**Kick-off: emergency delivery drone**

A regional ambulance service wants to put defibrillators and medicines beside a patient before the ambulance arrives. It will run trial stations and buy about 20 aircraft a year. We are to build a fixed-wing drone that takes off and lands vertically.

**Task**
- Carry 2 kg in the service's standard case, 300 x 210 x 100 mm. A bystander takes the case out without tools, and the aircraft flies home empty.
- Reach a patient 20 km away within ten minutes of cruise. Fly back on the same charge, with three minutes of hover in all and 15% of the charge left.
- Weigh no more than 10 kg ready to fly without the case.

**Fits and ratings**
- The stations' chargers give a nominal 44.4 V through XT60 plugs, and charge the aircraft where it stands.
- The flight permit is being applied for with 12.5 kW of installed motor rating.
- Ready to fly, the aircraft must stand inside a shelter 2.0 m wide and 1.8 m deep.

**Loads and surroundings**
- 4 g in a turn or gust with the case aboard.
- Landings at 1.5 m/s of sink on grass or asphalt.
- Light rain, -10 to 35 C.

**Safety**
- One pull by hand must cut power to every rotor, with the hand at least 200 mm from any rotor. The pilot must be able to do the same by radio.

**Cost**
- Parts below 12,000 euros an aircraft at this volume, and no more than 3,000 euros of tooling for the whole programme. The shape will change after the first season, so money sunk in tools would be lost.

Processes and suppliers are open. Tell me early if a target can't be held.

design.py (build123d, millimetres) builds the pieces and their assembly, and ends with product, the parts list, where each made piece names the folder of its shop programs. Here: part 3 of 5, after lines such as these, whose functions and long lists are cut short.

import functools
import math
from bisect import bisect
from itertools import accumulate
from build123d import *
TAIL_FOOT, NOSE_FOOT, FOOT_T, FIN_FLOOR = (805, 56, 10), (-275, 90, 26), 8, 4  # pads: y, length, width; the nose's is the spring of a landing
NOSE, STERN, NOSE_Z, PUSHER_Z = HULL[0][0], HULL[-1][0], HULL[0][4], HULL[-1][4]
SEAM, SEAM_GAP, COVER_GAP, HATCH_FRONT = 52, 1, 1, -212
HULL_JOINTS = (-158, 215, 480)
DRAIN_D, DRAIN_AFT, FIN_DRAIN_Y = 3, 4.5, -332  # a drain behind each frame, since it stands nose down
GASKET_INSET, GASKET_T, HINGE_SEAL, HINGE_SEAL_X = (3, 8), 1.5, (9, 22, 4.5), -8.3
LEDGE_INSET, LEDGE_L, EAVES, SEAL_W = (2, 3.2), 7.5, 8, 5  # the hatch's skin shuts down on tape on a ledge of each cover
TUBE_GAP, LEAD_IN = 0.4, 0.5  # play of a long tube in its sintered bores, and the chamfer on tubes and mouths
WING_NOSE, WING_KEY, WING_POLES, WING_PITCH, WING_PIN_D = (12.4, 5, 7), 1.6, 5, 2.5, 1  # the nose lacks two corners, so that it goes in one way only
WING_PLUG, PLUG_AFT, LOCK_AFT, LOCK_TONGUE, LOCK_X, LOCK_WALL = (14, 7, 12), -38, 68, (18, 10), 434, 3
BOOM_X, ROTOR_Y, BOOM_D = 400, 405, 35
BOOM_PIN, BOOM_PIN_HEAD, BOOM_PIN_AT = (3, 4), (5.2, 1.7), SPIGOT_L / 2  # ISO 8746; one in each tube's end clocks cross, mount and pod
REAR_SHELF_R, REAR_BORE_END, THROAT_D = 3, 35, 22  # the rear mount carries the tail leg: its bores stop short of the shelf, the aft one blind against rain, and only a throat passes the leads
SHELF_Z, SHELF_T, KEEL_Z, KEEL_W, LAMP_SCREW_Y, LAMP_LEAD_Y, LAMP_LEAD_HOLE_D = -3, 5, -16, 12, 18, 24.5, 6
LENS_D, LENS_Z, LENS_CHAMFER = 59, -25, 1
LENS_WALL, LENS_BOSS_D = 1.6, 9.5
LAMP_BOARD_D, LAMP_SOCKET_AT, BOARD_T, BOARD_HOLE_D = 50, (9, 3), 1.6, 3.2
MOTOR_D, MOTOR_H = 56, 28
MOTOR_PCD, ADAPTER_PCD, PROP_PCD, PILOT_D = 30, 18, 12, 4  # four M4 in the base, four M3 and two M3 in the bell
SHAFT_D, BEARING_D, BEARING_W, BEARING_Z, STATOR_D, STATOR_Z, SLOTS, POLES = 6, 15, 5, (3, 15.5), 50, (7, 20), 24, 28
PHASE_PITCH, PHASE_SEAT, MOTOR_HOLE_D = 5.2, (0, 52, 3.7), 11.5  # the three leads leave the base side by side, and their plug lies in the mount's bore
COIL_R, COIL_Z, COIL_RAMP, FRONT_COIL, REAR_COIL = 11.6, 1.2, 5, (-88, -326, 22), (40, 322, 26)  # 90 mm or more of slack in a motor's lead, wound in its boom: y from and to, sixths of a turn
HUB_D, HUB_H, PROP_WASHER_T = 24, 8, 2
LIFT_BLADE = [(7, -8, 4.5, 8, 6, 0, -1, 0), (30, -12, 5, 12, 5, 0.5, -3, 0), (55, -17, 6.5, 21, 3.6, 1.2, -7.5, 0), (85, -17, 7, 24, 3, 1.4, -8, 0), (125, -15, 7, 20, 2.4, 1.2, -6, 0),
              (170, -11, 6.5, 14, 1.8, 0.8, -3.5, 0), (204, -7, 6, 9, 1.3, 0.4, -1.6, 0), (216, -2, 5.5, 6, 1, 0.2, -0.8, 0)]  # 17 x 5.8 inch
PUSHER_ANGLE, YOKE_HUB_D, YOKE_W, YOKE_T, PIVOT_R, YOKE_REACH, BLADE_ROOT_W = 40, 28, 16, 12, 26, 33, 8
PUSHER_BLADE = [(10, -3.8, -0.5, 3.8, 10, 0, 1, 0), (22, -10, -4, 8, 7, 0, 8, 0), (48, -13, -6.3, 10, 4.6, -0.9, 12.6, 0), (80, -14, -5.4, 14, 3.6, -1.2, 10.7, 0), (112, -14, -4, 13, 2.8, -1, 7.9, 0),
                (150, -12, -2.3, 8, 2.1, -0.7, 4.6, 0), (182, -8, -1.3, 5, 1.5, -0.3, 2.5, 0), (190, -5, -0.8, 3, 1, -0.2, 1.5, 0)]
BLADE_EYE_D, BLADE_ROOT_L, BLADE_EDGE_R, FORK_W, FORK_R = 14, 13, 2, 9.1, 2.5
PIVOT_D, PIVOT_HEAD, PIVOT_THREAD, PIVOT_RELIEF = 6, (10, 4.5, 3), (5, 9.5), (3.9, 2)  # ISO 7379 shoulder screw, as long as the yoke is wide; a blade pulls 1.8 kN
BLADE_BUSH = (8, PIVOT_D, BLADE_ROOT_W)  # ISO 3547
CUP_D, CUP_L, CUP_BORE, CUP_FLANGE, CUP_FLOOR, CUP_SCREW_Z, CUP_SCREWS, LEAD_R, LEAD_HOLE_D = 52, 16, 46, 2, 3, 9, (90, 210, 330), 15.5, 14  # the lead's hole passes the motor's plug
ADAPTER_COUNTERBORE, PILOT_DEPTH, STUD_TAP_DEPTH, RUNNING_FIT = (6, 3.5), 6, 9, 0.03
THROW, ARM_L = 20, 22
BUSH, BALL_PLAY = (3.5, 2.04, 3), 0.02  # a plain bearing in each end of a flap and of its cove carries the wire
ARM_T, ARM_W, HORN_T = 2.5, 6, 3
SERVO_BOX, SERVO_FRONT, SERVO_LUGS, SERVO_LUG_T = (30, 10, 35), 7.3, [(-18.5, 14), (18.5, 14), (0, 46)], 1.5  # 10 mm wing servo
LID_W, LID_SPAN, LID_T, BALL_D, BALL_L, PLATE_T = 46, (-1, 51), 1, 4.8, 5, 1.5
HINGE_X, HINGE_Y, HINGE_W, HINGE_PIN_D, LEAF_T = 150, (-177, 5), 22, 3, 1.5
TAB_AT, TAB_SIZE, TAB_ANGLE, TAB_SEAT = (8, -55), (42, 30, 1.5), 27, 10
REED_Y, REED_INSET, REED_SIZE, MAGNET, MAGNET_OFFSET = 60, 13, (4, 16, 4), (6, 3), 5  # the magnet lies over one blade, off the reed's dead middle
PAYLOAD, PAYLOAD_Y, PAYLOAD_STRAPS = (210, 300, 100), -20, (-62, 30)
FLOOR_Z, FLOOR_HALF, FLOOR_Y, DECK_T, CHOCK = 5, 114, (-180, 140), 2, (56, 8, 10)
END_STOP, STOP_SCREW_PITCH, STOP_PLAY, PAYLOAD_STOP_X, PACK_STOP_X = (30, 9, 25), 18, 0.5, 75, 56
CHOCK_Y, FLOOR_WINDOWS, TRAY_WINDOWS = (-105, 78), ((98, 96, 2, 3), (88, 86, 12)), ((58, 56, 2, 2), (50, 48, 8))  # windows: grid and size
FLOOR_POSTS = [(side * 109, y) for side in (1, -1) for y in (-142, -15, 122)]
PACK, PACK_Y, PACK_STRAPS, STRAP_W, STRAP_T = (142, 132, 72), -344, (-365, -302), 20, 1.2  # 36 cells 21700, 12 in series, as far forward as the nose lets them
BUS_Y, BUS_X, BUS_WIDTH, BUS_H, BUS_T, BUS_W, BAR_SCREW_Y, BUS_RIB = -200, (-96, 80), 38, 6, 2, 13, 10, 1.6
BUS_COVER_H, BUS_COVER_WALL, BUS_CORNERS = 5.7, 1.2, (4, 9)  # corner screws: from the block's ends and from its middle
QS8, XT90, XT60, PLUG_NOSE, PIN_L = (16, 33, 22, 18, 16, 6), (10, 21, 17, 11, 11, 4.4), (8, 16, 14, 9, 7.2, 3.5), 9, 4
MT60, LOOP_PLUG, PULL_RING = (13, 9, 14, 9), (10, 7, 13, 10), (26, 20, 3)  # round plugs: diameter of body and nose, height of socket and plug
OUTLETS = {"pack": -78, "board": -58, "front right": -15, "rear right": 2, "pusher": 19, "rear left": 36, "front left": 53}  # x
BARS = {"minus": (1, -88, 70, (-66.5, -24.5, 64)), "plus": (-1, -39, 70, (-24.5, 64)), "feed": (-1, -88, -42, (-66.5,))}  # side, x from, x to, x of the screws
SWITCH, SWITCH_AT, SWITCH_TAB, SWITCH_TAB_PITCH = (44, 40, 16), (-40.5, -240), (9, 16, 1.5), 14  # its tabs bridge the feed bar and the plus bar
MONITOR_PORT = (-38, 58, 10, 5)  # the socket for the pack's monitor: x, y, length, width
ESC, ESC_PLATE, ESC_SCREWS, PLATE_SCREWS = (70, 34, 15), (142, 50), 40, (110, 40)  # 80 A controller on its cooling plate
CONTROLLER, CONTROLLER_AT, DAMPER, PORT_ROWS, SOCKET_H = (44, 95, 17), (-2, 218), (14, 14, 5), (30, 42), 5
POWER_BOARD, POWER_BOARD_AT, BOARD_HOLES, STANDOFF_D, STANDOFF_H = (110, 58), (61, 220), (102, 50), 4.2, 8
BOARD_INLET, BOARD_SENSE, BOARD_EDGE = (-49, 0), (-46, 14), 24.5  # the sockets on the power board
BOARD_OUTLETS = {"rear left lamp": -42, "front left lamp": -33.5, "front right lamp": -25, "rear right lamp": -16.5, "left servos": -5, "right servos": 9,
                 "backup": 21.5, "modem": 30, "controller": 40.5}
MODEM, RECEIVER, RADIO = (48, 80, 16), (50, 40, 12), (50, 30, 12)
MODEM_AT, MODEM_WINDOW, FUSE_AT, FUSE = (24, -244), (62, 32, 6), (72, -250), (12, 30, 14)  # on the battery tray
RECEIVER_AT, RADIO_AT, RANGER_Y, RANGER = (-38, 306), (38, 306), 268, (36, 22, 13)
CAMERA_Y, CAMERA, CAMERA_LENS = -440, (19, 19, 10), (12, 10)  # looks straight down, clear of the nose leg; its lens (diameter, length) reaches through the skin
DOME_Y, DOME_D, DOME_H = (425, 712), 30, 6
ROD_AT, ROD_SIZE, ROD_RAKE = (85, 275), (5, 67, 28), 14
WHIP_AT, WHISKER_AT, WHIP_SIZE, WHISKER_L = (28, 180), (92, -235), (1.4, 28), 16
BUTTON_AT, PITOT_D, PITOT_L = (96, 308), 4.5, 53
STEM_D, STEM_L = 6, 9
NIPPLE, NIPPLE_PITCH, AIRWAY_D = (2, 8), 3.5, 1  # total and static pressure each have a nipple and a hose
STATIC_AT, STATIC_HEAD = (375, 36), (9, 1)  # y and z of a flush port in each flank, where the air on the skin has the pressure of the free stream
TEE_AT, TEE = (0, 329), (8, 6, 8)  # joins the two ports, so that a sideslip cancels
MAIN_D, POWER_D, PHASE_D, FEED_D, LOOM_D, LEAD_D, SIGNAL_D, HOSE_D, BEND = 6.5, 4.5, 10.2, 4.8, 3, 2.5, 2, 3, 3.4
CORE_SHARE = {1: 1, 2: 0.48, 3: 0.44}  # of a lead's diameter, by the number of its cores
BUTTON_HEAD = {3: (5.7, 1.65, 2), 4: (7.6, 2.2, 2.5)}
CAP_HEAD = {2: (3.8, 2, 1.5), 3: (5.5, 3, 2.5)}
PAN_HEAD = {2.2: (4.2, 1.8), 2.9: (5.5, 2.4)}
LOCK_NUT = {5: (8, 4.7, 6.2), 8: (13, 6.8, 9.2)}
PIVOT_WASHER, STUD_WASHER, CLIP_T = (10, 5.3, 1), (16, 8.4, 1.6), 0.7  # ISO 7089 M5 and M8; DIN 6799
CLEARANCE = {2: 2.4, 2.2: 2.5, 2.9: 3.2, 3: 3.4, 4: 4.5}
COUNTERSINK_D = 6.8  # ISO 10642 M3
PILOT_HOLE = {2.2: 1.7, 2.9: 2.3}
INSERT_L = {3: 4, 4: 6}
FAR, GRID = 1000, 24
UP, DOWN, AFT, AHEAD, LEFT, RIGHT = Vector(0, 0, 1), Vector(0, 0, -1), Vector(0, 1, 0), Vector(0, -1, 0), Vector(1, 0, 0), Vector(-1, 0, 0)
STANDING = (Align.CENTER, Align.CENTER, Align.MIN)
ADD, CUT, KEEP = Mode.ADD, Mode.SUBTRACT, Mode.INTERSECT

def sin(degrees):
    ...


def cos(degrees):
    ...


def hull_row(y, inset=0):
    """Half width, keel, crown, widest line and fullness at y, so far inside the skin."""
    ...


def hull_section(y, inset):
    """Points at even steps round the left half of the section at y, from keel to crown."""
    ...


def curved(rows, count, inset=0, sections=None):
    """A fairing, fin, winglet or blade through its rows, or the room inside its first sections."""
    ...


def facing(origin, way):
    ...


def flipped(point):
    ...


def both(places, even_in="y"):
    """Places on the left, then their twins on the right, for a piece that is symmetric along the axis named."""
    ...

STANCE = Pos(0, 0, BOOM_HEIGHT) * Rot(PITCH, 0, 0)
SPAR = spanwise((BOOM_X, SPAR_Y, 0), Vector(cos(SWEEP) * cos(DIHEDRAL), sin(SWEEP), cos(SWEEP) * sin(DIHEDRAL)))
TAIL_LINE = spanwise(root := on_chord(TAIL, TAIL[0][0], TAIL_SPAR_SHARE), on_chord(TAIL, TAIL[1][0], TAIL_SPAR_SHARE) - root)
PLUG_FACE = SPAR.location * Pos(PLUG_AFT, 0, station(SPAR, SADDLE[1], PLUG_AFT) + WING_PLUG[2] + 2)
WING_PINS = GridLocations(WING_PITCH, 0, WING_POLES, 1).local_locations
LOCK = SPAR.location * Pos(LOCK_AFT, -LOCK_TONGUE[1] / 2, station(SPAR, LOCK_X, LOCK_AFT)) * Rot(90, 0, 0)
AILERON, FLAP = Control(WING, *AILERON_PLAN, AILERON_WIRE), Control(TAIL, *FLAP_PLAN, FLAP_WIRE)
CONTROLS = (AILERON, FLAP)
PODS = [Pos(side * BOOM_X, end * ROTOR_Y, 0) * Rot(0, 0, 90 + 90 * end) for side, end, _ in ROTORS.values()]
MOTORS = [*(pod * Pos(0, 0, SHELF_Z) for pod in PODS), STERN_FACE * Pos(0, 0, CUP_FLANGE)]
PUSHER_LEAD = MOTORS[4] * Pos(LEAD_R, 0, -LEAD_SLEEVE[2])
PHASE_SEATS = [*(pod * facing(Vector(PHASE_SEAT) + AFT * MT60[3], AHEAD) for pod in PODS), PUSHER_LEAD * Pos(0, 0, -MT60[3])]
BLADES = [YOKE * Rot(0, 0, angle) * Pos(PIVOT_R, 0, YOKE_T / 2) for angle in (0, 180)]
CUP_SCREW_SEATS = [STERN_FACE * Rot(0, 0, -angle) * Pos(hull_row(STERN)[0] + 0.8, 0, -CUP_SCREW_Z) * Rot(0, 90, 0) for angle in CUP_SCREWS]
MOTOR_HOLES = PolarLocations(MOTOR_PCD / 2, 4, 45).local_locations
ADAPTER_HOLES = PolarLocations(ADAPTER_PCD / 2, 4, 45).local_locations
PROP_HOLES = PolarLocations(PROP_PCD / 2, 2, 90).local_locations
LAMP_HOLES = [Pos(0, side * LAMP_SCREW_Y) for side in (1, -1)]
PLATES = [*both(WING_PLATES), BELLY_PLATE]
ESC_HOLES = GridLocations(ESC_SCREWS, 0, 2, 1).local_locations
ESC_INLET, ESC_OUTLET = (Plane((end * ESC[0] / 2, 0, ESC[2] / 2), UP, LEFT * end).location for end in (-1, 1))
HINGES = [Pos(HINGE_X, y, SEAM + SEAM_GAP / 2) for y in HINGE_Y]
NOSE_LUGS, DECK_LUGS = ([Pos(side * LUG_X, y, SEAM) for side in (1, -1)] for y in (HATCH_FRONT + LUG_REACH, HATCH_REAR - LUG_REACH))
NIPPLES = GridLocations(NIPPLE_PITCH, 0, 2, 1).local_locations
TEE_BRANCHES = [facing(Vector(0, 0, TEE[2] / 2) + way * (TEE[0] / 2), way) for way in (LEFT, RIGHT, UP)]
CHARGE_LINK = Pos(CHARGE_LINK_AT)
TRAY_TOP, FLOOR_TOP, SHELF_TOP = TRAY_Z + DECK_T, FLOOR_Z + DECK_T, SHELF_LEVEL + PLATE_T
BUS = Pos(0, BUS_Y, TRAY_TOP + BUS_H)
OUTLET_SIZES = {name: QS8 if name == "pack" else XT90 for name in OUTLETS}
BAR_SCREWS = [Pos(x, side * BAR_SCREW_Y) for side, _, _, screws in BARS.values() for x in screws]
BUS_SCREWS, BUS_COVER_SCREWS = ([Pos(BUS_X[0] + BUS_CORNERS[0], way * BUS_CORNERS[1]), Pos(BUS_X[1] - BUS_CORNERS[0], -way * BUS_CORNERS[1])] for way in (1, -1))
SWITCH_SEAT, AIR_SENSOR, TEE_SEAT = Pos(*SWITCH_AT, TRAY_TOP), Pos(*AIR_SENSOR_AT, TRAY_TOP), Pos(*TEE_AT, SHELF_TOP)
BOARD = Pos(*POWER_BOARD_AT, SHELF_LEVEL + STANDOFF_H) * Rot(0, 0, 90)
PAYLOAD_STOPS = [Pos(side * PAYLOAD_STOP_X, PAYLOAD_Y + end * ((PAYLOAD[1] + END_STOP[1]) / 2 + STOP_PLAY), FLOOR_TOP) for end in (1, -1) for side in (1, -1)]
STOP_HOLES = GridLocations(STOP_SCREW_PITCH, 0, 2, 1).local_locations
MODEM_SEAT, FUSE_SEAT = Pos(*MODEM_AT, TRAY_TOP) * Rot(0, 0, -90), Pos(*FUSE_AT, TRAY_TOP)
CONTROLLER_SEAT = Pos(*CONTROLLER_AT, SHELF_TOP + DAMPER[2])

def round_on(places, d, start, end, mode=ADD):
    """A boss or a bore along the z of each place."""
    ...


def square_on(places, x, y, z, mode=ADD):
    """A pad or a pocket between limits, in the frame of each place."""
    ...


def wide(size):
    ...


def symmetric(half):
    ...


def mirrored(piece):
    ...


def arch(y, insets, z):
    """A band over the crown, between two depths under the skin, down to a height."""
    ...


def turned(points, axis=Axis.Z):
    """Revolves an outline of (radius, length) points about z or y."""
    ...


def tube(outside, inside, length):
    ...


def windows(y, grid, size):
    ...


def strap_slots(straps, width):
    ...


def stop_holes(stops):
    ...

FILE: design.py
def make_payload_floor():
    with BuildPart() as floor:
        with BuildSketch():
            with Locations((0, sum(FLOOR_Y) / 2)):
                RectangleRounded(2 * FLOOR_HALF, FLOOR_Y[1] - FLOOR_Y[0], 5)
            strap_slots(PAYLOAD_STRAPS, PAYLOAD[0])
            stop_holes(PAYLOAD_STOPS)
            with Locations(*FLOOR_POSTS):
                Circle(CLEARANCE[2.9] / 2, mode=CUT)
            windows(PAYLOAD_Y, *FLOOR_WINDOWS)
        extrude(amount=DECK_T)
    return floor.part


def bus_bar(name):
    side, start, end, screws = BARS[name]
    with BuildPart() as bar:
        with BuildSketch():
            with Locations(((start + end) / 2, side * (1 + BUS_W / 2))):
                RectangleRounded(end - start, BUS_W, 1)
            for x, (*_, pitch, d) in zip(OUTLETS.values(), OUTLET_SIZES.values()):
                if start < x < end:
                    with Locations((x, side * pitch / 2)):
                        Circle(d / 2 + 0.05, mode=CUT)
            with Locations(*((x, side * BAR_SCREW_Y) for x in screws)):
                Circle(CLEARANCE[2.2] / 2, mode=CUT)
        extrude(amount=BUS_T)
    return bar.part


def make_minus_bar():
    return bus_bar("minus")


def make_plus_bar():
    return bus_bar("plus")


def make_feed_bar():
    return bus_bar("feed")


def make_bus_block():
    """Carries the bus bars between ribs, with a pocket for the soldered pins of each socket."""
    gap = (BARS["feed"][2] + BARS["plus"][1]) / 2
    with BuildPart() as base:
        square_on([Pos()], BUS_X, wide(BUS_WIDTH), (-BUS_H, 0))
        square_on([Pos()], BARS["minus"][1:3], wide(BUS_RIB), (0, BUS_T))
        square_on([Pos(gap, 0)], wide(BUS_RIB), (-1 - BUS_W, 0), (0, BUS_T))
        for x, (thick, _, _, _, pitch, d) in zip(OUTLETS.values(), OUTLET_SIZES.values()):
            square_on([Pos(x, side * pitch / 2) for side in (1, -1)], wide(thick), wide(d + 4), (1 - BUS_H, 0), CUT)
        round_on(BAR_SCREWS + BUS_SCREWS + BUS_COVER_SCREWS, PILOT_HOLE[2.2], -BUS_H, 0, CUT)
    return base.part


def make_bus_cover():
    """Shuts in the bars and their screws; only the sockets stand through it."""
    wall = BUS_COVER_WALL
    with BuildPart() as cover:
        square_on([Pos()], BUS_X, wide(BUS_WIDTH), (0, BUS_COVER_H))
        square_on([Pos()], (BARS["minus"][1] - 0.5, BARS["minus"][2] + 0.5), wide(BUS_WIDTH - 2 * wall), (0, BUS_COVER_H - wall), CUT)
        for x, (thick, width, *_) in zip(OUTLETS.values(), OUTLET_SIZES.values()):
            with BuildSketch(Pos(x, 0)):
                RectangleRounded(thick + 0.6, width + 0.6, 2)
            extrude(amount=BUS_COVER_H, mode=CUT)
        square_on([Pos(SWITCH_AT[0], -BUS_WIDTH / 2)], wide(SWITCH_TAB_PITCH + SWITCH_TAB[0] + 1), (0, wall), (0, BUS_T + SWITCH_TAB[2] + 0.3), CUT)
        round_on(BUS_COVER_SCREWS, CLEARANCE[2.2], 0, BUS_COVER_H, CUT)
        round_on(BUS_COVER_SCREWS, PAN_HEAD[2.2][0] + 0.8, BUS_COVER_H - 1.7, BUS_COVER_H, CUT)
    return cover.part


def make_end_stop():
    """Holds the payload or the pack lengthwise, and leads it down into its place."""
    with BuildPart() as stop:
        Box(*END_STOP, align=STANDING)
        chamfer(stop.edges().filter_by(Axis.X).group_by(Axis.Z)[-1], 3)
        square_on([Pos()], wide(STOP_SCREW_PITCH - 8), wide(END_STOP[1]), (0, END_STOP[2] - 11), CUT)
        round_on(STOP_HOLES, PILOT_HOLE[2.9], 0, 9, CUT)
    return stop.part


def pad(length, width, thickness, corner):
    with BuildPart() as piece:
        with BuildSketch():
            RectangleRounded(length, width, corner)
        extrude(amount=thickness)
    return piece.part


def make_chock():
    return pad(*CHOCK, 1)


def make_damper():
    return pad(*DAMPER, 1)


def make_pull_tab():
    return pad(*TAB_SIZE, 2)


def foot(size):
    with BuildPart() as sole:
        with BuildSketch():
            SlotOverall(*size[1:], rotation=90)
        extrude(amount=FOOT_T)
    return sole.part


def make_nose_foot():
    return foot(NOSE_FOOT)


def make_tail_foot():
    return foot(TAIL_FOOT)


def make_prop_washer():
    with BuildPart() as washer:
        with BuildSketch():
            Circle(HUB_D / 2)
            with Locations(*PROP_HOLES):
                Circle(CLEARANCE[3] / 2, mode=CUT)
        extrude(amount=PROP_WASHER_T)
    return washer.part


def make_lens():
    top = KEEL_Z - BOARD_T - LENS_Z
    with BuildPart() as lens:
        Cylinder(LENS_D / 2, top - 0.2, align=STANDING)
        chamfer(lens.edges().filter_by(GeomType.CIRCLE).sort_by(Axis.Z)[0], LENS_CHAMFER)
        round_on([Pos()], LENS_D - 2 * LENS_WALL, LENS_WALL, top, CUT)
        round_on(LAMP_HOLES, LENS_BOSS_D, LENS_WALL, top)
        with Locations(*(hole * Rot(180, 0, 0) for hole in LAMP_HOLES)):
            CounterSinkHole(CLEARANCE[3] / 2, COUNTERSINK_D / 2, top, 90)
        round_on([Pos()], DRAIN_D, 0, top, CUT)
    return lens.part


def make_lamp_board():
    with BuildPart() as board:
        with BuildSketch():
            Circle(LAMP_BOARD_D / 2)
            with Locations(*LAMP_HOLES):
                Circle(BOARD_HOLE_D / 2, mode=CUT)
        extrude(amount=BOARD_T)
    return board.part


def make_power_board():
    with BuildPart() as board:
        with BuildSketch():
            Rectangle(*POWER_BOARD)
            with GridLocations(*BOARD_HOLES, 2, 2):
                Circle(BOARD_HOLE_D / 2, mode=CUT)
        extrude(amount=BOARD_T)
    return board.part


# ======== Bought units

def make_motor_base():
    with BuildPart() as base:
        round_on([Pos()], MOTOR_D - 4, 0, 3)
        round_on([Pos()], BEARING_D + 4, 0, BEARING_Z[1] + BEARING_W)
        round_on(MOTOR_HOLES, 8, 0, 6)
        round_on(MOTOR_HOLES, 4, 0, 6, CUT)
        round_on(PolarLocations(LEAD_R, 3, 180, 270).local_locations, MOTOR_HOLE_D, 0, 6, CUT)
        square_on([Pos()], wide(3 * PHASE_PITCH), (LEAD_R - 4, LEAD_R), (0, 6))
        square_on([Pos()], wide(3 * PHASE_PITCH), (LEAD_R, MOTOR_D), (0, 6), CUT)
        round_on([Pos()], BEARING_D - 2, 0, MOTOR_H, CUT)
        round_on([Pos()], BEARING_D, 0, BEARING_Z[0] + BEARING_W, CUT)
        round_on([Pos()], BEARING_D, BEARING_Z[1], MOTOR_H, CUT)
    return base.part


def make_motor_winding():
    with BuildPart() as stator:
        with BuildSketch(Plane.XY.offset(STATOR_Z[0])):
            Circle(STATOR_D / 2)
            Circle(BEARING_D / 2 + 2, mode=CUT)
            with PolarLocations(STATOR_D / 2, SLOTS, 180 / SLOTS):
                Rectangle(18, 1.4, mode=CUT)
        extrude(amount=STATOR_Z[1] - STATOR_Z[0])
    return stator.part


def make_motor_bell():
    r, hub = MOTOR_D / 2, BEARING_Z[1] + BEARING_W
    with BuildPart() as bell:
        turned([(0, 1), (SHAFT_D / 2, 1), (SHAFT_D / 2, 2.25), (2.5, 2.25), (2.5, 3), (SHAFT_D / 2, 3), (SHAFT_D / 2, hub), (4, hub), (4, hub + 1), (HUB_D / 2, hub + 1), (HUB_D / 2 + 2, MOTOR_H - 3),
                (r - 1.2, MOTOR_H - 4), (r - 1.2, STATOR_Z[0] - 0.5), (r, STATOR_Z[0] - 0.5), (r, MOTOR_H - 2.5), (r - 1.5, MOTOR_H - 1), (HUB_D / 2 + 1, MOTOR_H),
                ((PILOT_D - RUNNING_FIT) / 2, MOTOR_H), ((PILOT_D - RUNNING_FIT) / 2, MOTOR_H + 5), (0, MOTOR_H + 5)])
        with BuildSketch(Plane.XY.offset(STATOR_Z[0] + 0.5)):
            with PolarLocations(STATOR_D / 2 + 0.4, POLES):
                Rectangle(1.6, 4.4, align=(Align.MIN, Align.CENTER))
        extrude(amount=STATOR_Z[1] - STATOR_Z[0] - 1)
        round_on(PolarLocations(20, 8).local_locations, 10, hub + 2, MOTOR_H, CUT)
        round_on(PROP_HOLES + ADAPTER_HOLES, 3, hub, MOTOR_H, CUT)
    return bell.part


def make_bearing_outer():
    return tube(BEARING_D, 9, BEARING_W)


def make_bearing_inner():
    return tube(8.9, SHAFT_D, BEARING_W)


def make_shaft_clip():
    with BuildPart() as clip:
        with BuildSketch():
            Circle(4.4)
            Circle(2.5, mode=CUT)
            Rectangle(5, 4.2, align=(Align.MIN, Align.CENTER), mode=CUT)
        extrude(amount=CLIP_T)
    return clip.part


@functools.cache
def make_clockwise_propeller():
    blade = curved(LIFT_BLADE, 14)
    with BuildPart() as propeller:
        Cylinder(HUB_D / 2, HUB_H, align=STANDING)
        with PolarLocations(0, 2):
            add(blade)
        round_on([Pos()], PILOT_D, 0, HUB_H, CUT)
        round_on(PROP_HOLES, 3.2, 0, HUB_H, CUT)
    return propeller.part


def make_anticlockwise_propeller():
    return mirrored(make_clockwise_propeller())


def make_pusher_blade():
    """Its root is square at the heel and along the back, and round between them."""
    r = BLADE_EYE_D / 2
    with BuildPart() as blade:
        with BuildSketch(Plane.XZ):
            with BuildLine():
                Polyline((-r, 0), (-r, -r), (r, -r), (BLADE_ROOT_L, 1.5 - r), (BLADE_ROOT_L, r - 1.5), (r, r), (0, r))
                CenterArc((0, 0), r, 90, 90)
            make_face()
        extrude(amount=BLADE_ROOT_W / 2, both=True)
        fillet([edge for face in blade.faces().filter_by(Axis.Y) for edge in face.edges()], BLADE_EDGE_R)
        add(curved(PUSHER_BLADE, 14))
        round_on([facing((0, 0, 0), AFT)], BLADE_BUSH[0], -YOKE_W, YOKE_W, CUT)
    return blade.part


def make_servo_case():
    with BuildPart() as case:
        square_on([Pos()], wide(SERVO_BOX[0]), wide(SERVO_BOX[1]), (SERVO_FRONT, SERVO_FRONT + SERVO_BOX[2]))
        with BuildSketch(Plane.XZ.offset(SERVO_BOX[1] / 2)):
            with Locations(*SERVO_LUGS):
                Circle(3.5)
            with Locations((0, SERVO_LUGS[0][1])):
                Rectangle(2 * SERVO_LUGS[1][0], 5)
            with Locations(SERVO_LUGS[2]):
                Rectangle(5, 8, align=(Align.CENTER, Align.MAX))
            with Locations(*SERVO_LUGS):
                Circle(CLEARANCE[2.2] / 2, mode=CUT)
        extrude(amount=-SERVO_LUG_T)
        round_on([Pos(0, 0, SERVO_FRONT)], 5.1, 0, 5, CUT)
    return case.part


def make_servo_arm():
    with BuildPart() as arm:
        with BuildSketch(Plane.XY.offset(BALL_L / 2)):
            with Locations((0, -ARM_L / 2)):
                SlotCenterToCenter(ARM_L, ARM_W, rotation=90)
            with Locations((0, -ARM_L)):
                Circle(1, mode=CUT)
        extrude(amount=ARM_T)
        round_on([Pos()], ARM_W + 1, BALL_L / 2, SERVO_FRONT - 0.1)
        round_on([Pos()], 5, BALL_L / 2, SERVO_FRONT + 4.9)
    return arm.part


def pushrod(control):
    ends = [Pos(), Pos(control.rod_length, 0, 0) * Rot(0, 0, 180)]
    with BuildPart() as rod:
        round_on([Rot(0, 90, 0)], 2.5, 0, control.rod_length)
        round_on([end * Rot(0, 90, 0) for end in ends], 4, 4, 15)
        round_on(ends, 8.4, -1.5, 1.5)
        with Locations(*ends):
            Sphere((BALL_D + BALL_PLAY) / 2, mode=CUT)
    return rod.part


def make_aileron_rod():
    return pushrod(AILERON)


def make_flap_rod():
    return pushrod(FLAP)


def make_link_ball():
    with BuildPart() as ball:
        Sphere(BALL_D / 2)
        Cylinder(1.6, BALL_L)
        Cylinder(1.05, BALL_L, mode=CUT)
    return ball.part


def flat_mouth(place, size):
    """The keyed recess that takes a flat plug."""
    square_on([place], wide(size[0] - 2), wide(size[1] - 2), (-PLUG_NOSE, 0), CUT)
    square_on([place * Pos(size[0] / 2 - 1, size[1] / 2 - 1)], (-2, 0), (-2, 0), (-PLUG_NOSE, 0))


def round_mouth(place, size):
    """The keyed recess that takes a round plug."""
    round_on([place], size[1], -PLUG_NOSE, 0, CUT)
    square_on([place * Pos(size[1] / 2, 0)], (-1, 0.5), wide(2), (-PLUG_NOSE, 0))


def make_speed_controller():
    with BuildPart() as case:
        add(pad(*ESC, 2))
        square_on(GridLocations(0, 5, 1, 6).local_locations, wide(ESC[0] - 2 * PLUG_NOSE - 4), wide(2.5), (ESC[2] - 3, ESC[2]), CUT)
        round_on(ESC_HOLES, 3, 0, 6, CUT)
        flat_mouth(ESC_INLET, XT60)
        round_mouth(ESC_OUTLET, MT60)
    return case.part


def unit(size, sockets):
    """The case of an electronic unit, with a row of sockets (x, y, length, width) on its top."""
    with BuildPart() as case:
        add(pad(*size, 2))
        for x, y, length, width in sockets:
            square_on([Pos(x, y, size[2])], wide(length), wide(width), (0, SOCKET_H))
    return case.part


def make_flight_controller():
    with BuildPart() as controller:
        add(unit(CONTROLLER, [(0, end * y, 40, 5) for end in (1, -1) for y in PORT_ROWS]))
        with Locations((0, 0, CONTROLLER[2])):
            add(pad(38, 38, 14, 5))
    return controller.part


def make_modem():
    return unit(MODEM, [(0, 32, 36, 5)])


def make_gnss_receiver():
    return unit(RECEIVER, [(0, 0, 40, 5)])


def make_radio():
    return unit(RADIO, [(0, 0, 40, 5)])


def make_air_sensor():
    with BuildPart() as sensor:
        add(unit((18, 22, 10), [(0, 6, 10, 4)]))
        round_on([nipple * facing((0, -11, 6), AHEAD) for nipple in NIPPLES], NIPPLE[0], 0, NIPPLE[1])
    return sensor.part


def make_main_switch():
    reach = SWITCH[1] / 2 + SWITCH_TAB[1]
    with BuildPart() as switch:
        add(unit(SWITCH, [(0, -12, 30, 5)]))
        square_on(GridLocations(SWITCH_TAB_PITCH, 0, 2, 1).local_locations, wide(SWITCH_TAB[0]), (0, reach), (BUS_H + BUS_T, BUS_H + BUS_T + SWITCH_TAB[2]))
    return switch.part


def make_fuse():
    return unit(FUSE, [(0, end * FUSE[1] / 3, 6, 4) for end in (1, -1)])


def make_rangefinder():
    with BuildPart() as ranger:
        add(pad(*RANGER, 1))
        round_on(GridLocations(16, 0, 2, 1).local_locations, 11, -2, 0)
    return ranger.part


def make_landing_camera():
    with BuildPart() as camera:
        add(pad(*CAMERA, 1))
        round_on([Pos()], CAMERA_LENS[0], -CAMERA_LENS[1], 0)
    return camera.part


def flat_socket(size):
    with BuildPart() as socket:
        add(pad(*size[:3], 2))
        flat_mouth(Pos(0, 0, size[2]), size)
        round_on(GridLocations(0, size[4], 1, 2).local_locations, size[5], -PIN_L, 0)
    return socket.part


def flat_plug(size, height=None):
    with BuildPart() as plug:
        add(pad(*size[:2], height or size[3], 2))
        square_on([Pos()], wide(size[0] - 2.1), wide(size[1] - 2.1), (-PLUG_NOSE, 0))
        square_on([Pos(size[0] / 2 - 1, size[1] / 2 - 1)], (-2.05, 0), (-2.05, 0), (-PLUG_NOSE, 0), CUT)
    return plug.part


def round_socket(size):
    with BuildPart() as socket:
        round_on([Pos()], size[0], -size[2], 0)
        round_mouth(Pos(), size)
    return socket.part


def round_plug(size):
    with BuildPart() as plug:
        round_on([Pos()], size[0], 0, size[3])
        round_on([Pos()], size[1] - 0.1, -PLUG_NOSE, 0)
        square_on([Pos(size[1] / 2, 0)], (-1.05, 0), wide(2.1), (-PLUG_NOSE, 0), CUT)
    return plug.part


def make_arming_plug():
    with BuildPart() as plug:
        add(round_plug(LOOP_PLUG))
        with BuildSketch(Plane.XZ):
            with Locations((0, LOOP_PLUG[3] + PULL_RING[1] / 2 + 1)):
                Circle(PULL_RING[0] / 2)
                Circle(PULL_RING[1] / 2, mode=CUT)
        extrude(amount=PULL_RING[2] / 2, both=True)
    return plug.part


def make_reed_switch():
    return pad(*REED_SIZE, 0.5)


def wing_nose(play, mode):
    """The keyed nose of the wing's plug, or the mouth that takes it."""
    with BuildSketch() as section:
        Rectangle(WING_NOSE[0] - play, WING_NOSE[1] - play)
        chamfer(section.vertices().group_by(Axis.Y)[-1], WING_KEY)
    extrude(section.sketch, -WING_NOSE[2], mode=mode)


def make_wing_socket():
    with BuildPart() as socket:
        square_on([Pos()], wide(WING_PLUG[0]), wide(WING_PLUG[1]), (-WING_PLUG[2], 0))
        wing_nose(0, CUT)
        round_on(WING_PINS, WING_PIN_D, -WING_NOSE[2], -2)
    return socket.part


def make_wing_plug():
    with BuildPart() as plug:
        square_on([Pos()], wide(WING_PLUG[0]), wide(WING_PLUG[1]), (0, WING_PLUG[2]))
        wing_nose(0.1, ADD)
        round_on(WING_PINS, WING_PIN_D + 0.1, -WING_NOSE[2], -1, CUT)
    return plug.part


def make_pack():
    with BuildPart() as pack:
        Box(*PACK, align=STANDING)
        fillet(pack.edges(), 4)
        square_on([Pos(*MONITOR_PORT[:2], PACK[2])], *map(wide, MONITOR_PORT[2:]), (0, SOCKET_H))
    return pack.part


def make_payload():
    with BuildPart() as case:
        Box(*PAYLOAD, align=STANDING)
        fillet(case.edges(), 8)
        with BuildSketch(Plane.XY.offset(PAYLOAD[2])):
            with Locations((0, 110)):
                SlotOverall(100, 26)
        extrude(amount=-20, mode=CUT)
    return case.part


def strap(size, corner):
    """A strap round a box and the deck that it stands on."""
    width, height = size[0], size[2] + DECK_T
    with BuildPart() as band:
        with BuildSketch(Plane.XZ) as loop:
            for grown, mode in ((STRAP_T, ADD), (0, CUT)):
                with BuildSketch(mode=mode) as outline:
                    with Locations((0, height / 2 - DECK_T)):
                        Rectangle(width + 2 * grown, height + 2 * grown)
                    fillet(outline.vertices().group_by(Axis.Y)[-1], corner + grown)
        extrude(loop.sketch, amount=STRAP_W / 2, both=True)
    return band.part


def gasket_lengths():
    """Foam tape that sheds rain at the seam, in three lengths that the hinges part. The hull is not watertight: what gets in leaves by its drains."""
    z, y = (SEAM, SEAM + GASKET_T), (NOSE, HULL_JOINTS[2] - 1)
    stations = [NOSE + 18 + (y[1] - NOSE - 18) * (k / 24) ** 2 for k in range(1, 25)]

    def line(inset):
        left = []
        for at in stations:
            half, _, crown, widest, above, _ = hull_row(at, inset)
            left.append((half * (1 - (abs(SEAM - widest) / (crown - widest)) ** above) ** (1 / above), at))
        return left

    outer, inner = (line(inset)[2:] for inset in GASKET_INSET)
    with BuildPart() as gasket:
        with BuildSketch(Plane.XY.offset(z[0])):
            with BuildLine():
                for points in (outer, inner):
                    Spline(*reversed(points), *((-x, at) for x, at in points))
                for side in (1, -1):
                    Line((side * outer[-1][0], y[1]), (side * inner[-1][0], y[1]))
            make_face()
        extrude(amount=GASKET_T)
        square_on(HINGES, wide(HINGE_X), wide(HINGE_SEAL[1]), wide(10), CUT)
    return gasket.solids().sort_by(SortBy.VOLUME, reverse=True)


def make_hinge_seal():
    """Fills the wider gap between the leaves of a hinge."""
    return pad(*HINGE_SEAL, 0.5)


def ledge_seal(y, way):
    """Foam tape on the ledge of a cover, under the hatch's eaves."""
    return arch(tuple(sorted((y + way * (LEDGE_L - SEAL_W - 0.5), y + way * (LEDGE_L - 0.5)))), (LEDGE_INSET[0] - GASKET_T, LEDGE_INSET[0]), SEAM + GASKET_T)


def cross_seal(y, way):
    """Foam tape on the end frame of a cover, from seam to seam over the crown."""
    with BuildPart() as seal:
        with BuildSketch(Plane.XZ.offset(-y)) as band:
            for inset, mode in zip(GASKET_INSET, (ADD, CUT)):
                half = [(p.X, p.Z) for p in hull_section(y, inset)[GRID // 3:]]
                with BuildLine():
                    line = Spline(*symmetric(half[:-1]))
                    Line(line @ 0, line @ 1)
                make_face(mode=mode)
            with Locations((0, SEAM + GASKET_T)):
                Rectangle(FAR, FAR, align=(Align.CENTER, Align.MIN), mode=KEEP)
        extrude(band.sketch, GASKET_T, AFT * way)
    return seal.part


def on_stem(outline):
    """An antenna, button or probe: an outline (radius, height) on the stem that goes through the skin."""
    with BuildPart() as piece:
        turned([(0, -STEM_L - 3), (STEM_D / 2, -STEM_L - 3), (STEM_D / 2, 0), *outline, (0, outline[-1][1])])
    return piece.part


def make_dome():
    with BuildPart() as dome:
        with BuildSketch(Plane.XZ):
            with BuildLine():
                Polyline((0, DOME_H + 1.5), (0, -STEM_L - 3), (STEM_D / 2, -STEM_L - 3), (STEM_D / 2, 0), (DOME_D / 2, 0), (DOME_D / 2, 1.5))
                TangentArc((0, DOME_H + 1.5), (DOME_D / 2, 1.5), tangent=(1, 0))
            make_face()
        revolve(axis=Axis.Z)
    return dome.part


def make_rod_antenna():
    return on_stem([(ROD_SIZE[0] / 2, 3), (ROD_SIZE[0] / 2, ROD_SIZE[1]), (0.5, ROD_SIZE[1] + 1), (0.5, ROD_SIZE[1] + ROD_SIZE[2])])


def make_whip(length):
    return on_stem([(WHIP_SIZE[0] / 2, 1), (WHIP_SIZE[0] / 2, length)])


def make_safety_button():
    return on_stem([(STEM_D / 2, 3), (2, 4)])


def probe(outline):
    """An outline on a stem, bored from its tip to a nipple for a hose."""
    foot_z = -STEM_L - 3
    with BuildPart() as piece:
        add(on_stem(outline))
        round_on([Pos()], NIPPLE[0], foot_z - NIPPLE[1], foot_z)
        round_on([Pos()], AIRWAY_D, foot_z - NIPPLE[1], outline[-1][1], CUT)
    return piece.part


def make_pitot():
    """Takes the total pressure only: so near the nose the air is already slowed."""
    return probe([(STEM_D / 2, 2), (PITOT_D / 2, 4), (PITOT_D / 2, PITOT_L - 2), (1.2, PITOT_L)])


def make_static_port():
    return probe([(STATIC_HEAD[0] / 2, 0), (STATIC_HEAD[0] / 2, STATIC_HEAD[1])])


def make_hose_tee():
    with BuildPart() as tee:
        add(pad(*TEE, 1))
        round_on(TEE_BRANCHES, NIPPLE[0], 0, NIPPLE[1])
        round_on(TEE_BRANCHES, AIRWAY_D, -TEE[0] / 2, NIPPLE[1], CUT)
    return tee.part


def make_tip_lamp():
    with BuildPart() as lamp:
        round_on([Pos()], STEM_D, -5, 3)
        fillet(lamp.edges().filter_by(GeomType.CIRCLE).sort_by(Axis.Z)[-1], 2)
    return lamp.part


# ======== Standard parts

def key_socket(top, key, depth):
    with BuildSketch(Plane.XY.offset(top)) as socket:
        RegularPolygon(key / 2, 6, major_radius=False)
    extrude(socket.sketch, -depth, mode=CUT)


def shank(thread, length):
    return [(0, -length), (0.38 * thread, -length), (thread / 2, 0.12 * thread - length)]


def make_button_screw(thread, length):
    d, h, key = BUTTON_HEAD[thread]
    with BuildPart() as screw:
        turned([*shank(thread, length), (thread / 2, 0), (d / 2, 0), (d / 2, 0.15 * h), (0.45 * d, 0.45 * h), (0.26 * d, h), (0, h)])
        key_socket(h, key, 0.7 * h)
    return screw.part


def make_cap_screw(thread, length):
    d, h, key = CAP_HEAD[thread]
    with BuildPart() as screw:
        turned([*shank(thread, length), (thread / 2, 0), (d / 2, 0), (d / 2, 0.9 * h), (0.45 * d, h), (0, h)])
        key_socket(h, key, 0.55 * h)
    return screw.part


def make_shoulder_screw():
    (d, h, key), (thread, length), (neck, width), r = PIVOT_HEAD, PIVOT_THREAD, PIVOT_RELIEF, (PIVOT_D - RUNNING_FIT) / 2
    with BuildPart() as screw:
        turned([*shank(thread, YOKE_W + length), (thread / 2, -YOKE_W - width), (neck / 2, 0.5 - YOKE_W - width), (neck / 2, -YOKE_W), (r, -YOKE_W), (r, 0),
                (d / 2, 0), (d / 2, 0.9 * h), (0.45 * d, h), (0, h)])
        key_socket(h, key, 0.55 * h)
    return screw.part


def make_sunk_screw(thread, length):
    with BuildPart() as screw:
        turned([*shank(thread, length), (thread / 2, -0.62 * thread), (1.12 * thread, 0), (0, 0)])
        key_socket(0, BUTTON_HEAD[thread][2], 0.4 * thread)
    return screw.part


def make_tapping_screw(thread, length):
    d, h = PAN_HEAD[thread]
    with BuildPart() as screw:
        turned([(0, -length), (0.1 * thread, -length), (thread / 2, 0.8 * thread - length), (thread / 2, 0), (d / 2, 0), (d / 2, 0.55 * h), (d / 3, h), (0, h)])
        square_on([Pos(0, 0, h) * Rot(0, 0, angle) for angle in (0, 90)], wide(0.55 * d), wide(0.13 * d), (-0.55 * h, 0), CUT)
    return screw.part


def make_lock_nut(thread):
    flats, body, height = LOCK_NUT[thread]
    with BuildPart() as nut:
        with BuildSketch():
            RegularPolygon(flats / 2, 6, major_radius=False)
        extrude(amount=body)
        round_on([Pos()], 0.88 * flats, body, height)
        round_on([Pos()], thread, 0, height, CUT)
    return nut.part


def make_insert(thread):
    with BuildPart() as insert:
        round_on([Pos()], thread + 1, -INSERT_L[thread], 0)
        round_on([Pos()], thread, -INSERT_L[thread], 0, CUT)
    return insert.part


def make_dowel(d, length, edge=0.3):
    with BuildPart() as pin:
        Cylinder(d / 2, length, align=STANDING)
        chamfer(pin.edges().filter_by(GeomType.CIRCLE), edge)
    return pin.part


def make_boom_pin():
    (d, length), (head, h) = BOOM_PIN, BOOM_PIN_HEAD
    with BuildPart() as pin:
        turned([(0, -length), (d / 2 - LEAD_IN, -length), (d / 2, LEAD_IN - length), (d / 2, 0), (head / 2, 0), (0.45 * head, 0.5 * h), (0.25 * head, h), (0, h)])
    return pin.part


# ======== Assembly

def placed(piece, places=(Pos(),)):
    """Copies of a piece at places of the aircraft frame, as the aircraft stands."""
    return [STANCE * place * piece for place in places]


def each(places, offsets):
    return [place * offset for place in places for offset in offsets]


def twins(name, even_in):
    """A place of both controls: left aileron, left flap, right aileron, right flap."""
    places = [getattr(control, name) for control in CONTROLS]
    return both([p for place in places for p in (place if isinstance(place, list) else [place])], even_in)


def lifted(places, height):
    return each(places, [Pos(0, 0, height)])


def from_below(places, height=0):
    return each(places, [Pos(0, 0, height) * Rot(180, 0, 0)])


def axis_of(place, axis=UP):
    return Plane(place).from_local_coords(axis) - place.position


def point(at):
    return list((STANCE * Pos(at)).position)


def heading(way):
    return list(axis_of(STANCE, Vector(way).normalized()))


def copies(name, *numbers):
    return [f"{name}-{number}" for number in numbers]


def batch(name, size, index):
    """The copies of a piece that belong to the index-th set of so many."""
    return copies(name, *range(size * index + 1, size * index + size + 1))


def put(names, way=None, travel=30):
    step = {"put": [names] if isinstance(names, str) else names}
    return step if way is None else {**step, "from": heading(way), "travel": travel}


def group(name, steps, way, travel):
    """Built aside, then put in as one."""
    return [{"group": name, "steps": steps}, put(f"@{name}", way, travel)]


def sided(way, side):
    return flipped(way) if side else Vector(way)


def made(name, material, finish, folder=None, **more):
    return {name: {"folder": folder or name.lower().replace(" ", "_"), "material": material, "finish": finish, **more}}


def bought(name, sold_as, finish, material, grams, **more):
    return {name: {"bought": sold_as, "finish": finish, "material": material, "grams": grams, **more}}


def tapped(places, d, pitch, start, end):
    return [{"male": False, "d": d, "pitch": pitch, "from": list((place * Pos(0, 0, start)).position), "to": list((place * Pos(0, 0, end)).position)} for place in places]


SIDES = ("Left", "Right")
ORANGE, YELLOW, WHITE, SILVER = "#ff4a26 paint", "#dcf52a paint", "#f2f3f5 paint", "#b4b7bc paint"
RED, BLACK_LEAD, GREY, CLEAR = ["red rubber"], ["black rubber"], ["grey rubber"], ["clear"]
PAIR, TRIPLE, PHASES = RED + BLACK_LEAD, RED + BLACK_LEAD + GREY, 3 * BLACK_LEAD
BLACK, ANODISED = "black plastic", "black anodised aluminium"
MOTOR, SERVO = "brushless outrunner motor 44.4 V 2500 W, 260 rpm/V", "digital wing servo 7.4 V 1 N m, steel gears"
LINK, BEARING = "pushrod M2.5 with two ball links", "sintered bronze bush 2 x 3.5 x 3"
TAPE = "very soft self-adhesive foam tape 5 x 1.5, 10 kPa at a third squeezed, with a slip film"
FRONT_PODS, REAR_PODS = PODS[::2], PODS[1::2]
NOSE_AND_DECK_LUGS = NOSE_LUGS + DECK_LUGS
PIVOTS = [blade * Rot(90, 0, 0) for blade in BLADES]


def motor_unit(k):
    return [f"Motor base-{k + 1}", f"Motor stator-{k + 1}", *batch("Bearing outer ring", 2, k), *motor_rotor(k)]


def motor_rotor(k):
    return [f"Motor bell-{k + 1}", f"Shaft clip-{k + 1}", *batch("Bearing inner ring", 2, k)]


def propeller(k):
    return ("Clockwise propeller-1", "Anticlockwise propeller-1", "Anticlockwise propeller-2", "Clockwise propeller-2")[k]

def pod_piece(k, name):
    return f"{('Front', 'Rear')[k % 2]} {name}-{k // 2 + 1}"


def control_names(k):
    """Name, surface, panel, wire and pushrod of the k-th control."""
    side, tail = k // 2, k % 2
    name = f"{SIDES[side]} {('aileron', 'tail flap')[tail]}"
    kind = ("Aileron", "Flap")[tail]
    return name.lower(), f"{name}-1", f"{SIDES[side]} {('outer wing', 'tail panel')[tail]}-1", f"{kind} wire-{side + 1}", f"{kind} rod-{side + 1}"


def control_steps(k):
    """Hangs a surface in its panel, and fits its servo and linkage."""
    control, side = CONTROLS[k % 2], k // 2
    name, surface, _, wire, rod = control_names(k)
    aft, up, out = (sided(way, side) for way in (control.hinge.x_dir, control.hinge.y_dir, control.hinge.z_dir))
    below = sided(axis_of(control.lid), side)
    bushes = [put(bush, out * way, 6) for bush, way in zip(batch("Flap bush", 2, k), (-1, 1))]
    return [*(put(bush, out * way, 6) for bush, way in zip(batch("Cove bush", 2, k), (1, -1))),
            *group(name, [put(surface), *bushes, put(f"Horn-{k + 1}", -up)], aft, 80), put(wire, out * control.wire_way, control.wire_length + 10),
            put([f"Servo case-{k + 1}", f"Servo arm-{k + 1}"], below), put(f"Servo lid-{k + 1}", below), put(batch("Lid screw", 3, k), below, 12),
            put([rod, *batch("Link ball", 2, k)], -out, 15), put(batch("Link screw", 2, k), -out, 12)]


def controller_steps(k):
    """Screws a speed controller to its plate, plugs in the leads that hang out of its bay, and screws the plate into the skin. The leads' other ends are still free."""
    inward = axis_of(PLATES[k])
    steps = [put(f"Cooling plate-{k + 1}"), put(f"Speed controller-{k + 1}", inward), put(batch("Controller screw", 2, k), -inward, 10),
             put(f"Supply plug-{k + 1}", axis_of(PLATES[k] * ESC_INLET), 12), put(f"Phase plug-{k + 1}", axis_of(PLATES[k] * ESC_OUTLET), 12)]
    return [*group(f"controller {k + 1}", steps, -inward, 30), put(batch("Plate screw", 4, k), -inward, 12)]


def frame_steps(side):
    """Builds one side of the closed frame: inner wing, boom, fin and tail panel. The leads are laid in as each tube goes on, and the pins driven while the glue is wet."""
    name, n, span, tail = SIDES[side], side + 1, sided(SPAR.z_dir, side), sided(TAIL_LINE.z_dir, side)
    saddle = [put(f"{name} saddle-1"), put(f"Boom cross-{n}", AHEAD, 280), put(f"Lock insert-{n}", sided(axis_of(LOCK), side), 10), put(f"Wing socket-{n}", span, 15)]
    return [put(f"{name} inner wing-1", span, 300), *group(f"{name.lower()} saddle", saddle, span, 70),
            put(f"Front boom-{n}", AHEAD, 80), put(f"Front mount-{n}", AHEAD, 45), put(f"Front pod-{n}", AHEAD, 130),
            put(f"Rear boom-{n}", AFT, 150), put(f"Rear mount-{n}", AFT, 45), put(f"Rear pod-{n}", AFT, 170), put(batch("Boom pin", 4, side), DOWN, 10),
            put(f"Tail stub-{n}", AFT, 50), put(f"{name} tail fin-1", AFT, 130),
            put(f"{name} tail panel-1", UP, 90), put(f"Tail spar-{n}", tail, 430), put(f"Spar plug-{n}", tail, 15), *control_steps(2 * side + 1)]


def outer_wing_steps(side):
    """Builds an outer wing. Its plug hangs on its lead, and goes into the socket before the wing is pushed home over it and backs it."""
    name, n, span = SIDES[side], side + 1, sided(SPAR.z_dir, side)
    steps = [put(f"{name} outer wing-1"), put(f"Wing joiner-{n}", -span, 200), put(f"Outer spar-{n}", span, 270), *control_steps(2 * side),
             put(f"{name} wing tip-1", span, 40), put(f"{name} tip lamp-1", sided(LEFT, side), 10)]
    return [put(f"Wing plug-{n}", span, 10), *group(f"{name.lower()} outer wing", steps, span, 160), put(f"Wing screw-{n}", sided(axis_of(LOCK), side), 15)]


def lift_steps(k):
    """Draws the socket out of the boom on its coiled lead, joins the motor's plug over the pod, pushes both into the mount's bore, and fits motor and lamp."""
    back = axis_of(PODS[k], AHEAD)
    return [{"group": f"motor plug {k + 1}", "steps": [put(f"Motor socket-{k + 1}"), put(f"Motor plug-{k + 1}", back, 12)]},
            {"put": [f"@motor plug {k + 1}"], "path": [[(PHASE_SEAT[1] + 10) * v for v in heading(back)], [40 * v for v in heading(UP)]]},
            put(motor_unit(k), UP, 40), put(batch("Motor screw", 4, k), DOWN, 25), put(pod_piece(k, "lamp board"), DOWN, 15), put(pod_piece(k, "lens"), DOWN, 15),
            put(batch("Lens screw", 2, k), DOWN, 20)]


def blade_steps(k):
    """Bushes a blade of the pusher, and hangs it in its fork."""
    n, head = k + 1, axis_of(PIVOTS[k])
    return [*group(f"blade {n}", [put(f"Pusher blade-{n}"), put(f"Blade bush-{n}", head, 10)], axis_of(BLADES[k], LEFT), 30), put(batch("Blade washer", 2, k), AFT, 15),
            put(f"Blade screw-{n}", head), put(f"Nut washer-{n}", -head, 12), put(f"Blade nut-{n}", -head, 12)]


def pusher_steps():
    """Passes the motor's plug through the cup and screws the motor on; joins the socket, which is drawn out of the stern, and pushes the cup in."""
    motor = [put(motor_unit(4)), put("Lead grommet-1", AHEAD), put("Motor plug-5", AHEAD, 12)]
    adapter = [put("Prop adapter-1"), put(copies("Drive pin", 1, 2), AFT)]
    steps = [put("Pusher cup-1"), *group("pusher motor", motor, AFT, 50), put(batch("Pusher screw", 4, 0), AHEAD),
             *group("adapter", adapter, AFT, 10), put(batch("Adapter screw", 4, 0), AFT), put("Motor socket-5", AHEAD, 12)]
    return [*group("pusher", steps, AFT, 60), *(put(f"Cup screw-{k + 1}", axis_of(seat), 12) for k, seat in enumerate(CUP_SCREW_SEATS))]


def glued(*pairs):
    return [[a, b, "glue"] for a, others in pairs for b in ([others] if isinstance(others, str) else others)]


def side_joins(side):
    name, n = SIDES[side], side + 1
    wing, saddle, outer, tip, panel, fin = (f"{name} {piece}-1" for piece in ("inner wing", "saddle", "outer wing", "wing tip", "tail panel", "tail fin"))
    return glued((f"Inner spar-{n}", ["Spar brace-1", "Hull centre-1", wing, f"Boom cross-{n}"]), (f"Longeron-{n}", ["Hull nose-1", "Hull centre-1", "Hull rear-1"]),
                 (wing, ["Hull centre-1", saddle]), (saddle, [f"Boom cross-{n}", f"Wing socket-{n}"]), (f"Boom cross-{n}", [f"Front boom-{n}", f"Rear boom-{n}"]),
                 (f"Front boom-{n}", [f"Front mount-{n}", f"Front pod-{n}"]), (f"Rear boom-{n}", [f"Rear mount-{n}", f"Rear pod-{n}"]), (f"Tail stub-{n}", [f"Rear mount-{n}", fin]),
                 (f"Tail spar-{n}", ["Tail cone-1", panel, fin, f"Spar plug-{n}"]), (panel, ["Tail cone-1", fin]), (fin, [f"Tail foot-{n}", f"Flap wire-{n}"]),
                 (outer, [f"Wing joiner-{n}", f"Outer spar-{n}", tip, f"Aileron wire-{n}"]), (tip, [f"Outer spar-{n}", f"{name} tip lamp-1"]),
                 *(pair for k in (2 * side, 2 * side + 1) for pair in ((control_names(k)[1], [f"Horn-{k + 1}", *batch("Flap bush", 2, k)]), (control_names(k)[2], batch("Cove bush", 2, k)))))


def control_joints(k):
    control, side, name = CONTROLS[k % 2], k // 2, control_names(k)[0]
    axis = heading(sided(control.hinge.z_dir, side) * (1 - 2 * side))
    shaft, hinge, near, far = (point(sided(place.position, side)) for place in (control.arm, control.horn, *control.balls))
    joints = [{"name": f"{name} servo", "type": "hinge", "on": "frame", "moves": f"{name} arm", "at": shaft, "axis": axis, "range": [-THROW, THROW]},
              {"name": f"{name} rod", "type": "hinge", "on": f"{name} arm", "moves": f"{name} rod", "at": near, "axis": axis},
              {"name": name, "type": "hinge", "on": "frame", "moves": name, "at": hinge, "axis": axis}]
    return joints, {"between": [f"{name} rod", name], "at": far, "axis": axis}


# ======== Cables: each is given by its two terminals and the corners between them

def lead(place, at, way, length):
    """A terminal, and the first corner, so far out from it."""
    return [(place * Pos(Vector(at) + way * run)).position for run in (0, length)]


def pack(x, length, height=0):
    return lead(Pos(0, PACK_Y, TRAY_TOP), (x, MONITOR_PORT[1], PACK[2] + height), UP, length)


def charge_pin(socket, pole, length):
    return lead(socket, (0, -pole * XT60[4] / 2, -PIN_L), DOWN, length)


def charge_lead(pole, out, rise, corners):
    """From the pack's right side, with slack, down into its plug."""
    start = lead(Pos(0, sum(PACK_STRAPS) / 2, 40), (-PACK[0] / 2, 0, pole * XT60[4] / 2), RIGHT, out)
    return start, corners, lead(CHARGE_LINK, (0, -pole * XT60[4] / 2, XT60[2] + XT60[3]), UP, rise)


def nipple(place, length):
    return lead(place, (0, 0, -STEM_L - 3 - NIPPLE[1]), DOWN, length)


def tee(branch, length):
    return lead(TEE_SEAT * TEE_BRANCHES[branch], (0, 0, NIPPLE[1]), UP, length)


def sensor_nipple(k, length):
    return lead(AIR_SENSOR * NIPPLES[k], (0, -11 - NIPPLE[1], 6), AHEAD, length)


def coil(first, last, steps, start):
    """The corners of a lead that winds along the wall of the left boom, six to a turn from an angle on. It leaves the middle and comes back to it gently."""
    radii = [COIL_R * sin(90 * min(k, COIL_RAMP, steps - k) / COIL_RAMP) for k in range(steps)]
    return [(BOOM_X + r * cos(start + 60 * k), first + (last - first) * k / steps, COIL_Z + r * sin(start + 60 * k)) for k, r in enumerate(radii)]


def plug(name, pole, length):
    _, _, socket_h, plug_h, pitch, _ = OUTLET_SIZES[name]
    return lead(BUS * Pos(OUTLETS[name], 0, BUS_T), (0, -pole * pitch / 2, socket_h + plug_h), UP, length)


def switch(x, length):
    return lead(SWITCH_SEAT, (x, -12, SWITCH[2] + SOCKET_H), UP, length)


def supply(k, pole, length):
    return lead(PLATES[k] * ESC_INLET, (0, -pole * XT60[4] / 2, XT60[3]), UP, length)


def phases(k, length):
    return lead(PLATES[k] * ESC_OUTLET, (0, 0, MT60[3]), UP, length)


def signal(k, across, length):
    return lead(PLATES[k] * ESC_INLET, (0, across, 0), UP, length)


def port(row, x, length):
    return lead(CONTROLLER_SEAT, (x, math.copysign(PORT_ROWS[abs(row) - 1], row), CONTROLLER[2] + SOCKET_H), UP, length)


def socket_on(at, size, x, y, length):
    return lead(Pos(*at, SHELF_TOP), (x, y, size[2] + SOCKET_H), UP, length)


def modem(x, length):
    return lead(MODEM_SEAT, (x, 32, MODEM[2] + SOCKET_H), UP, length)


def fuse(end, length):
    return lead(FUSE_SEAT, (0, end * FUSE[1] / 3, FUSE[2] + SOCKET_H), UP, length)


def outlet(name, length):
    return lead(BOARD, (BOARD_OUTLETS[name], BOARD_EDGE, BOARD_T), UP, length)


def stem(place, length):
    return lead(place, (0, 0, -STEM_L - 3), DOWN, length)


def motor_socket(k, length):
    return lead(PHASE_SEATS[k], (0, 0, -MT60[2]), DOWN, length)


def motor_leads(k):
    """From a lift motor's base to the three poles of its plug."""
    lay = [pole.position for pole in PolarLocations((PHASE_D - POWER_D) / 2, 3, -30).local_locations]
    return [core for across, pole, run in zip((1, 0, -1), lay, (17, 14, 17))
            for core in cable(POWER_D, BLACK_LEAD, lead(MOTORS[k], (across * PHASE_PITCH, LEAD_R, 3), AFT, run), [], lead(PODS[k] * Pos(PHASE_SEAT), (pole.X, 0, pole.Y), AHEAD, 4))]


def pusher_leads():
    """From the pusher's winding, through its base and the sleeve, to its plug."""
    return cable(PHASE_D, PHASES, [(MOTORS[4] * Pos(LEAD_R, 0, STATOR_Z[0])).position], [], [PUSHER_LEAD.position])


def lamp(k, length):
    return lead(from_below([PODS[k]], KEEL_Z)[0] * Pos(LAMP_SOCKET_AT), (0, -2.5, BOARD_T + 2), AHEAD, length)


def past_lamp_board(k):
    """Along the floor of a mount's bore or throat, down past the edge of the lamp's board, and into the lens."""
    low = (-12, 3 - THROAT_D / 2)[k % 2]
    return [(PODS[k] * Pos(at)).position for at in ((0, 95, -15), (0, 78, -12), (0, 26.2, low), (0, 26.2, -21), (LAMP_SOCKET_AT[0], 21, -21))]


def servo_lead(control, length):
    return lead(control.servo, (11 - 22 * (control is AILERON), 0, SERVO_FRONT), DOWN, length)


def wing_connector(side, way, across, length):
    return lead(both([PLUG_FACE])[side], (across, 0, way * WING_PLUG[2]), UP * way, length)


def along_keel(x, top):
    """Down behind the payload, forward under its floor, and through below the spar."""
    return [Vector(x, y, z) for y, z in ((145, top), (145, -12), (-80, -14), (-112, -26), (-143, -27), (-156, -16))]


def cable(d, finishes, start, corners, end):
    """A lead of diameter d, with a core for each finish and each corner rounded so that no core bends tighter than BEND diameters."""
    core = round(d * CORE_SHARE[len(finishes)], 1)
    radius = BEND * core + (d - core) / 2
    route = [*start, *map(Vector, corners), *reversed(end)]
    ways = [(b - a).normalized() for a, b in zip(route, route[1:])]
    through = [(route[0], ways[0])]
    for corner, before, after in zip(route[1:], ways, ways[1:]):
        half = before.get_angle(after) / 2
        tangent, rise = radius * sin(half) / cos(half), radius * (1 / cos(half) - 1)
        through += [(corner - before * tangent, before), (corner + (after - before).normalized() * rise, before + after), (corner + after * tangent, after)]
    frames = [Plane(route[0], z_dir=ways[0])]
    for at, way in [*through[1:], (route[-1], ways[-1])]:
        frames.append(Plane(at, frames[-1].y_dir.cross(way), way))
    lay = PolarLocations((d - core) / 2, len(finishes)).local_locations
    return [{"d": core, "finish": finish, "through": [["frame", point(frame.from_local_coords(place.position)), heading(frame.z_dir)] for frame in frames]} for finish, place in zip(finishes, lay)]


def left_and_right(d, finishes, *route):
    return cable(d, finishes, *route) + cable(d, finishes, *([flipped(p) for p in part] for part in route))
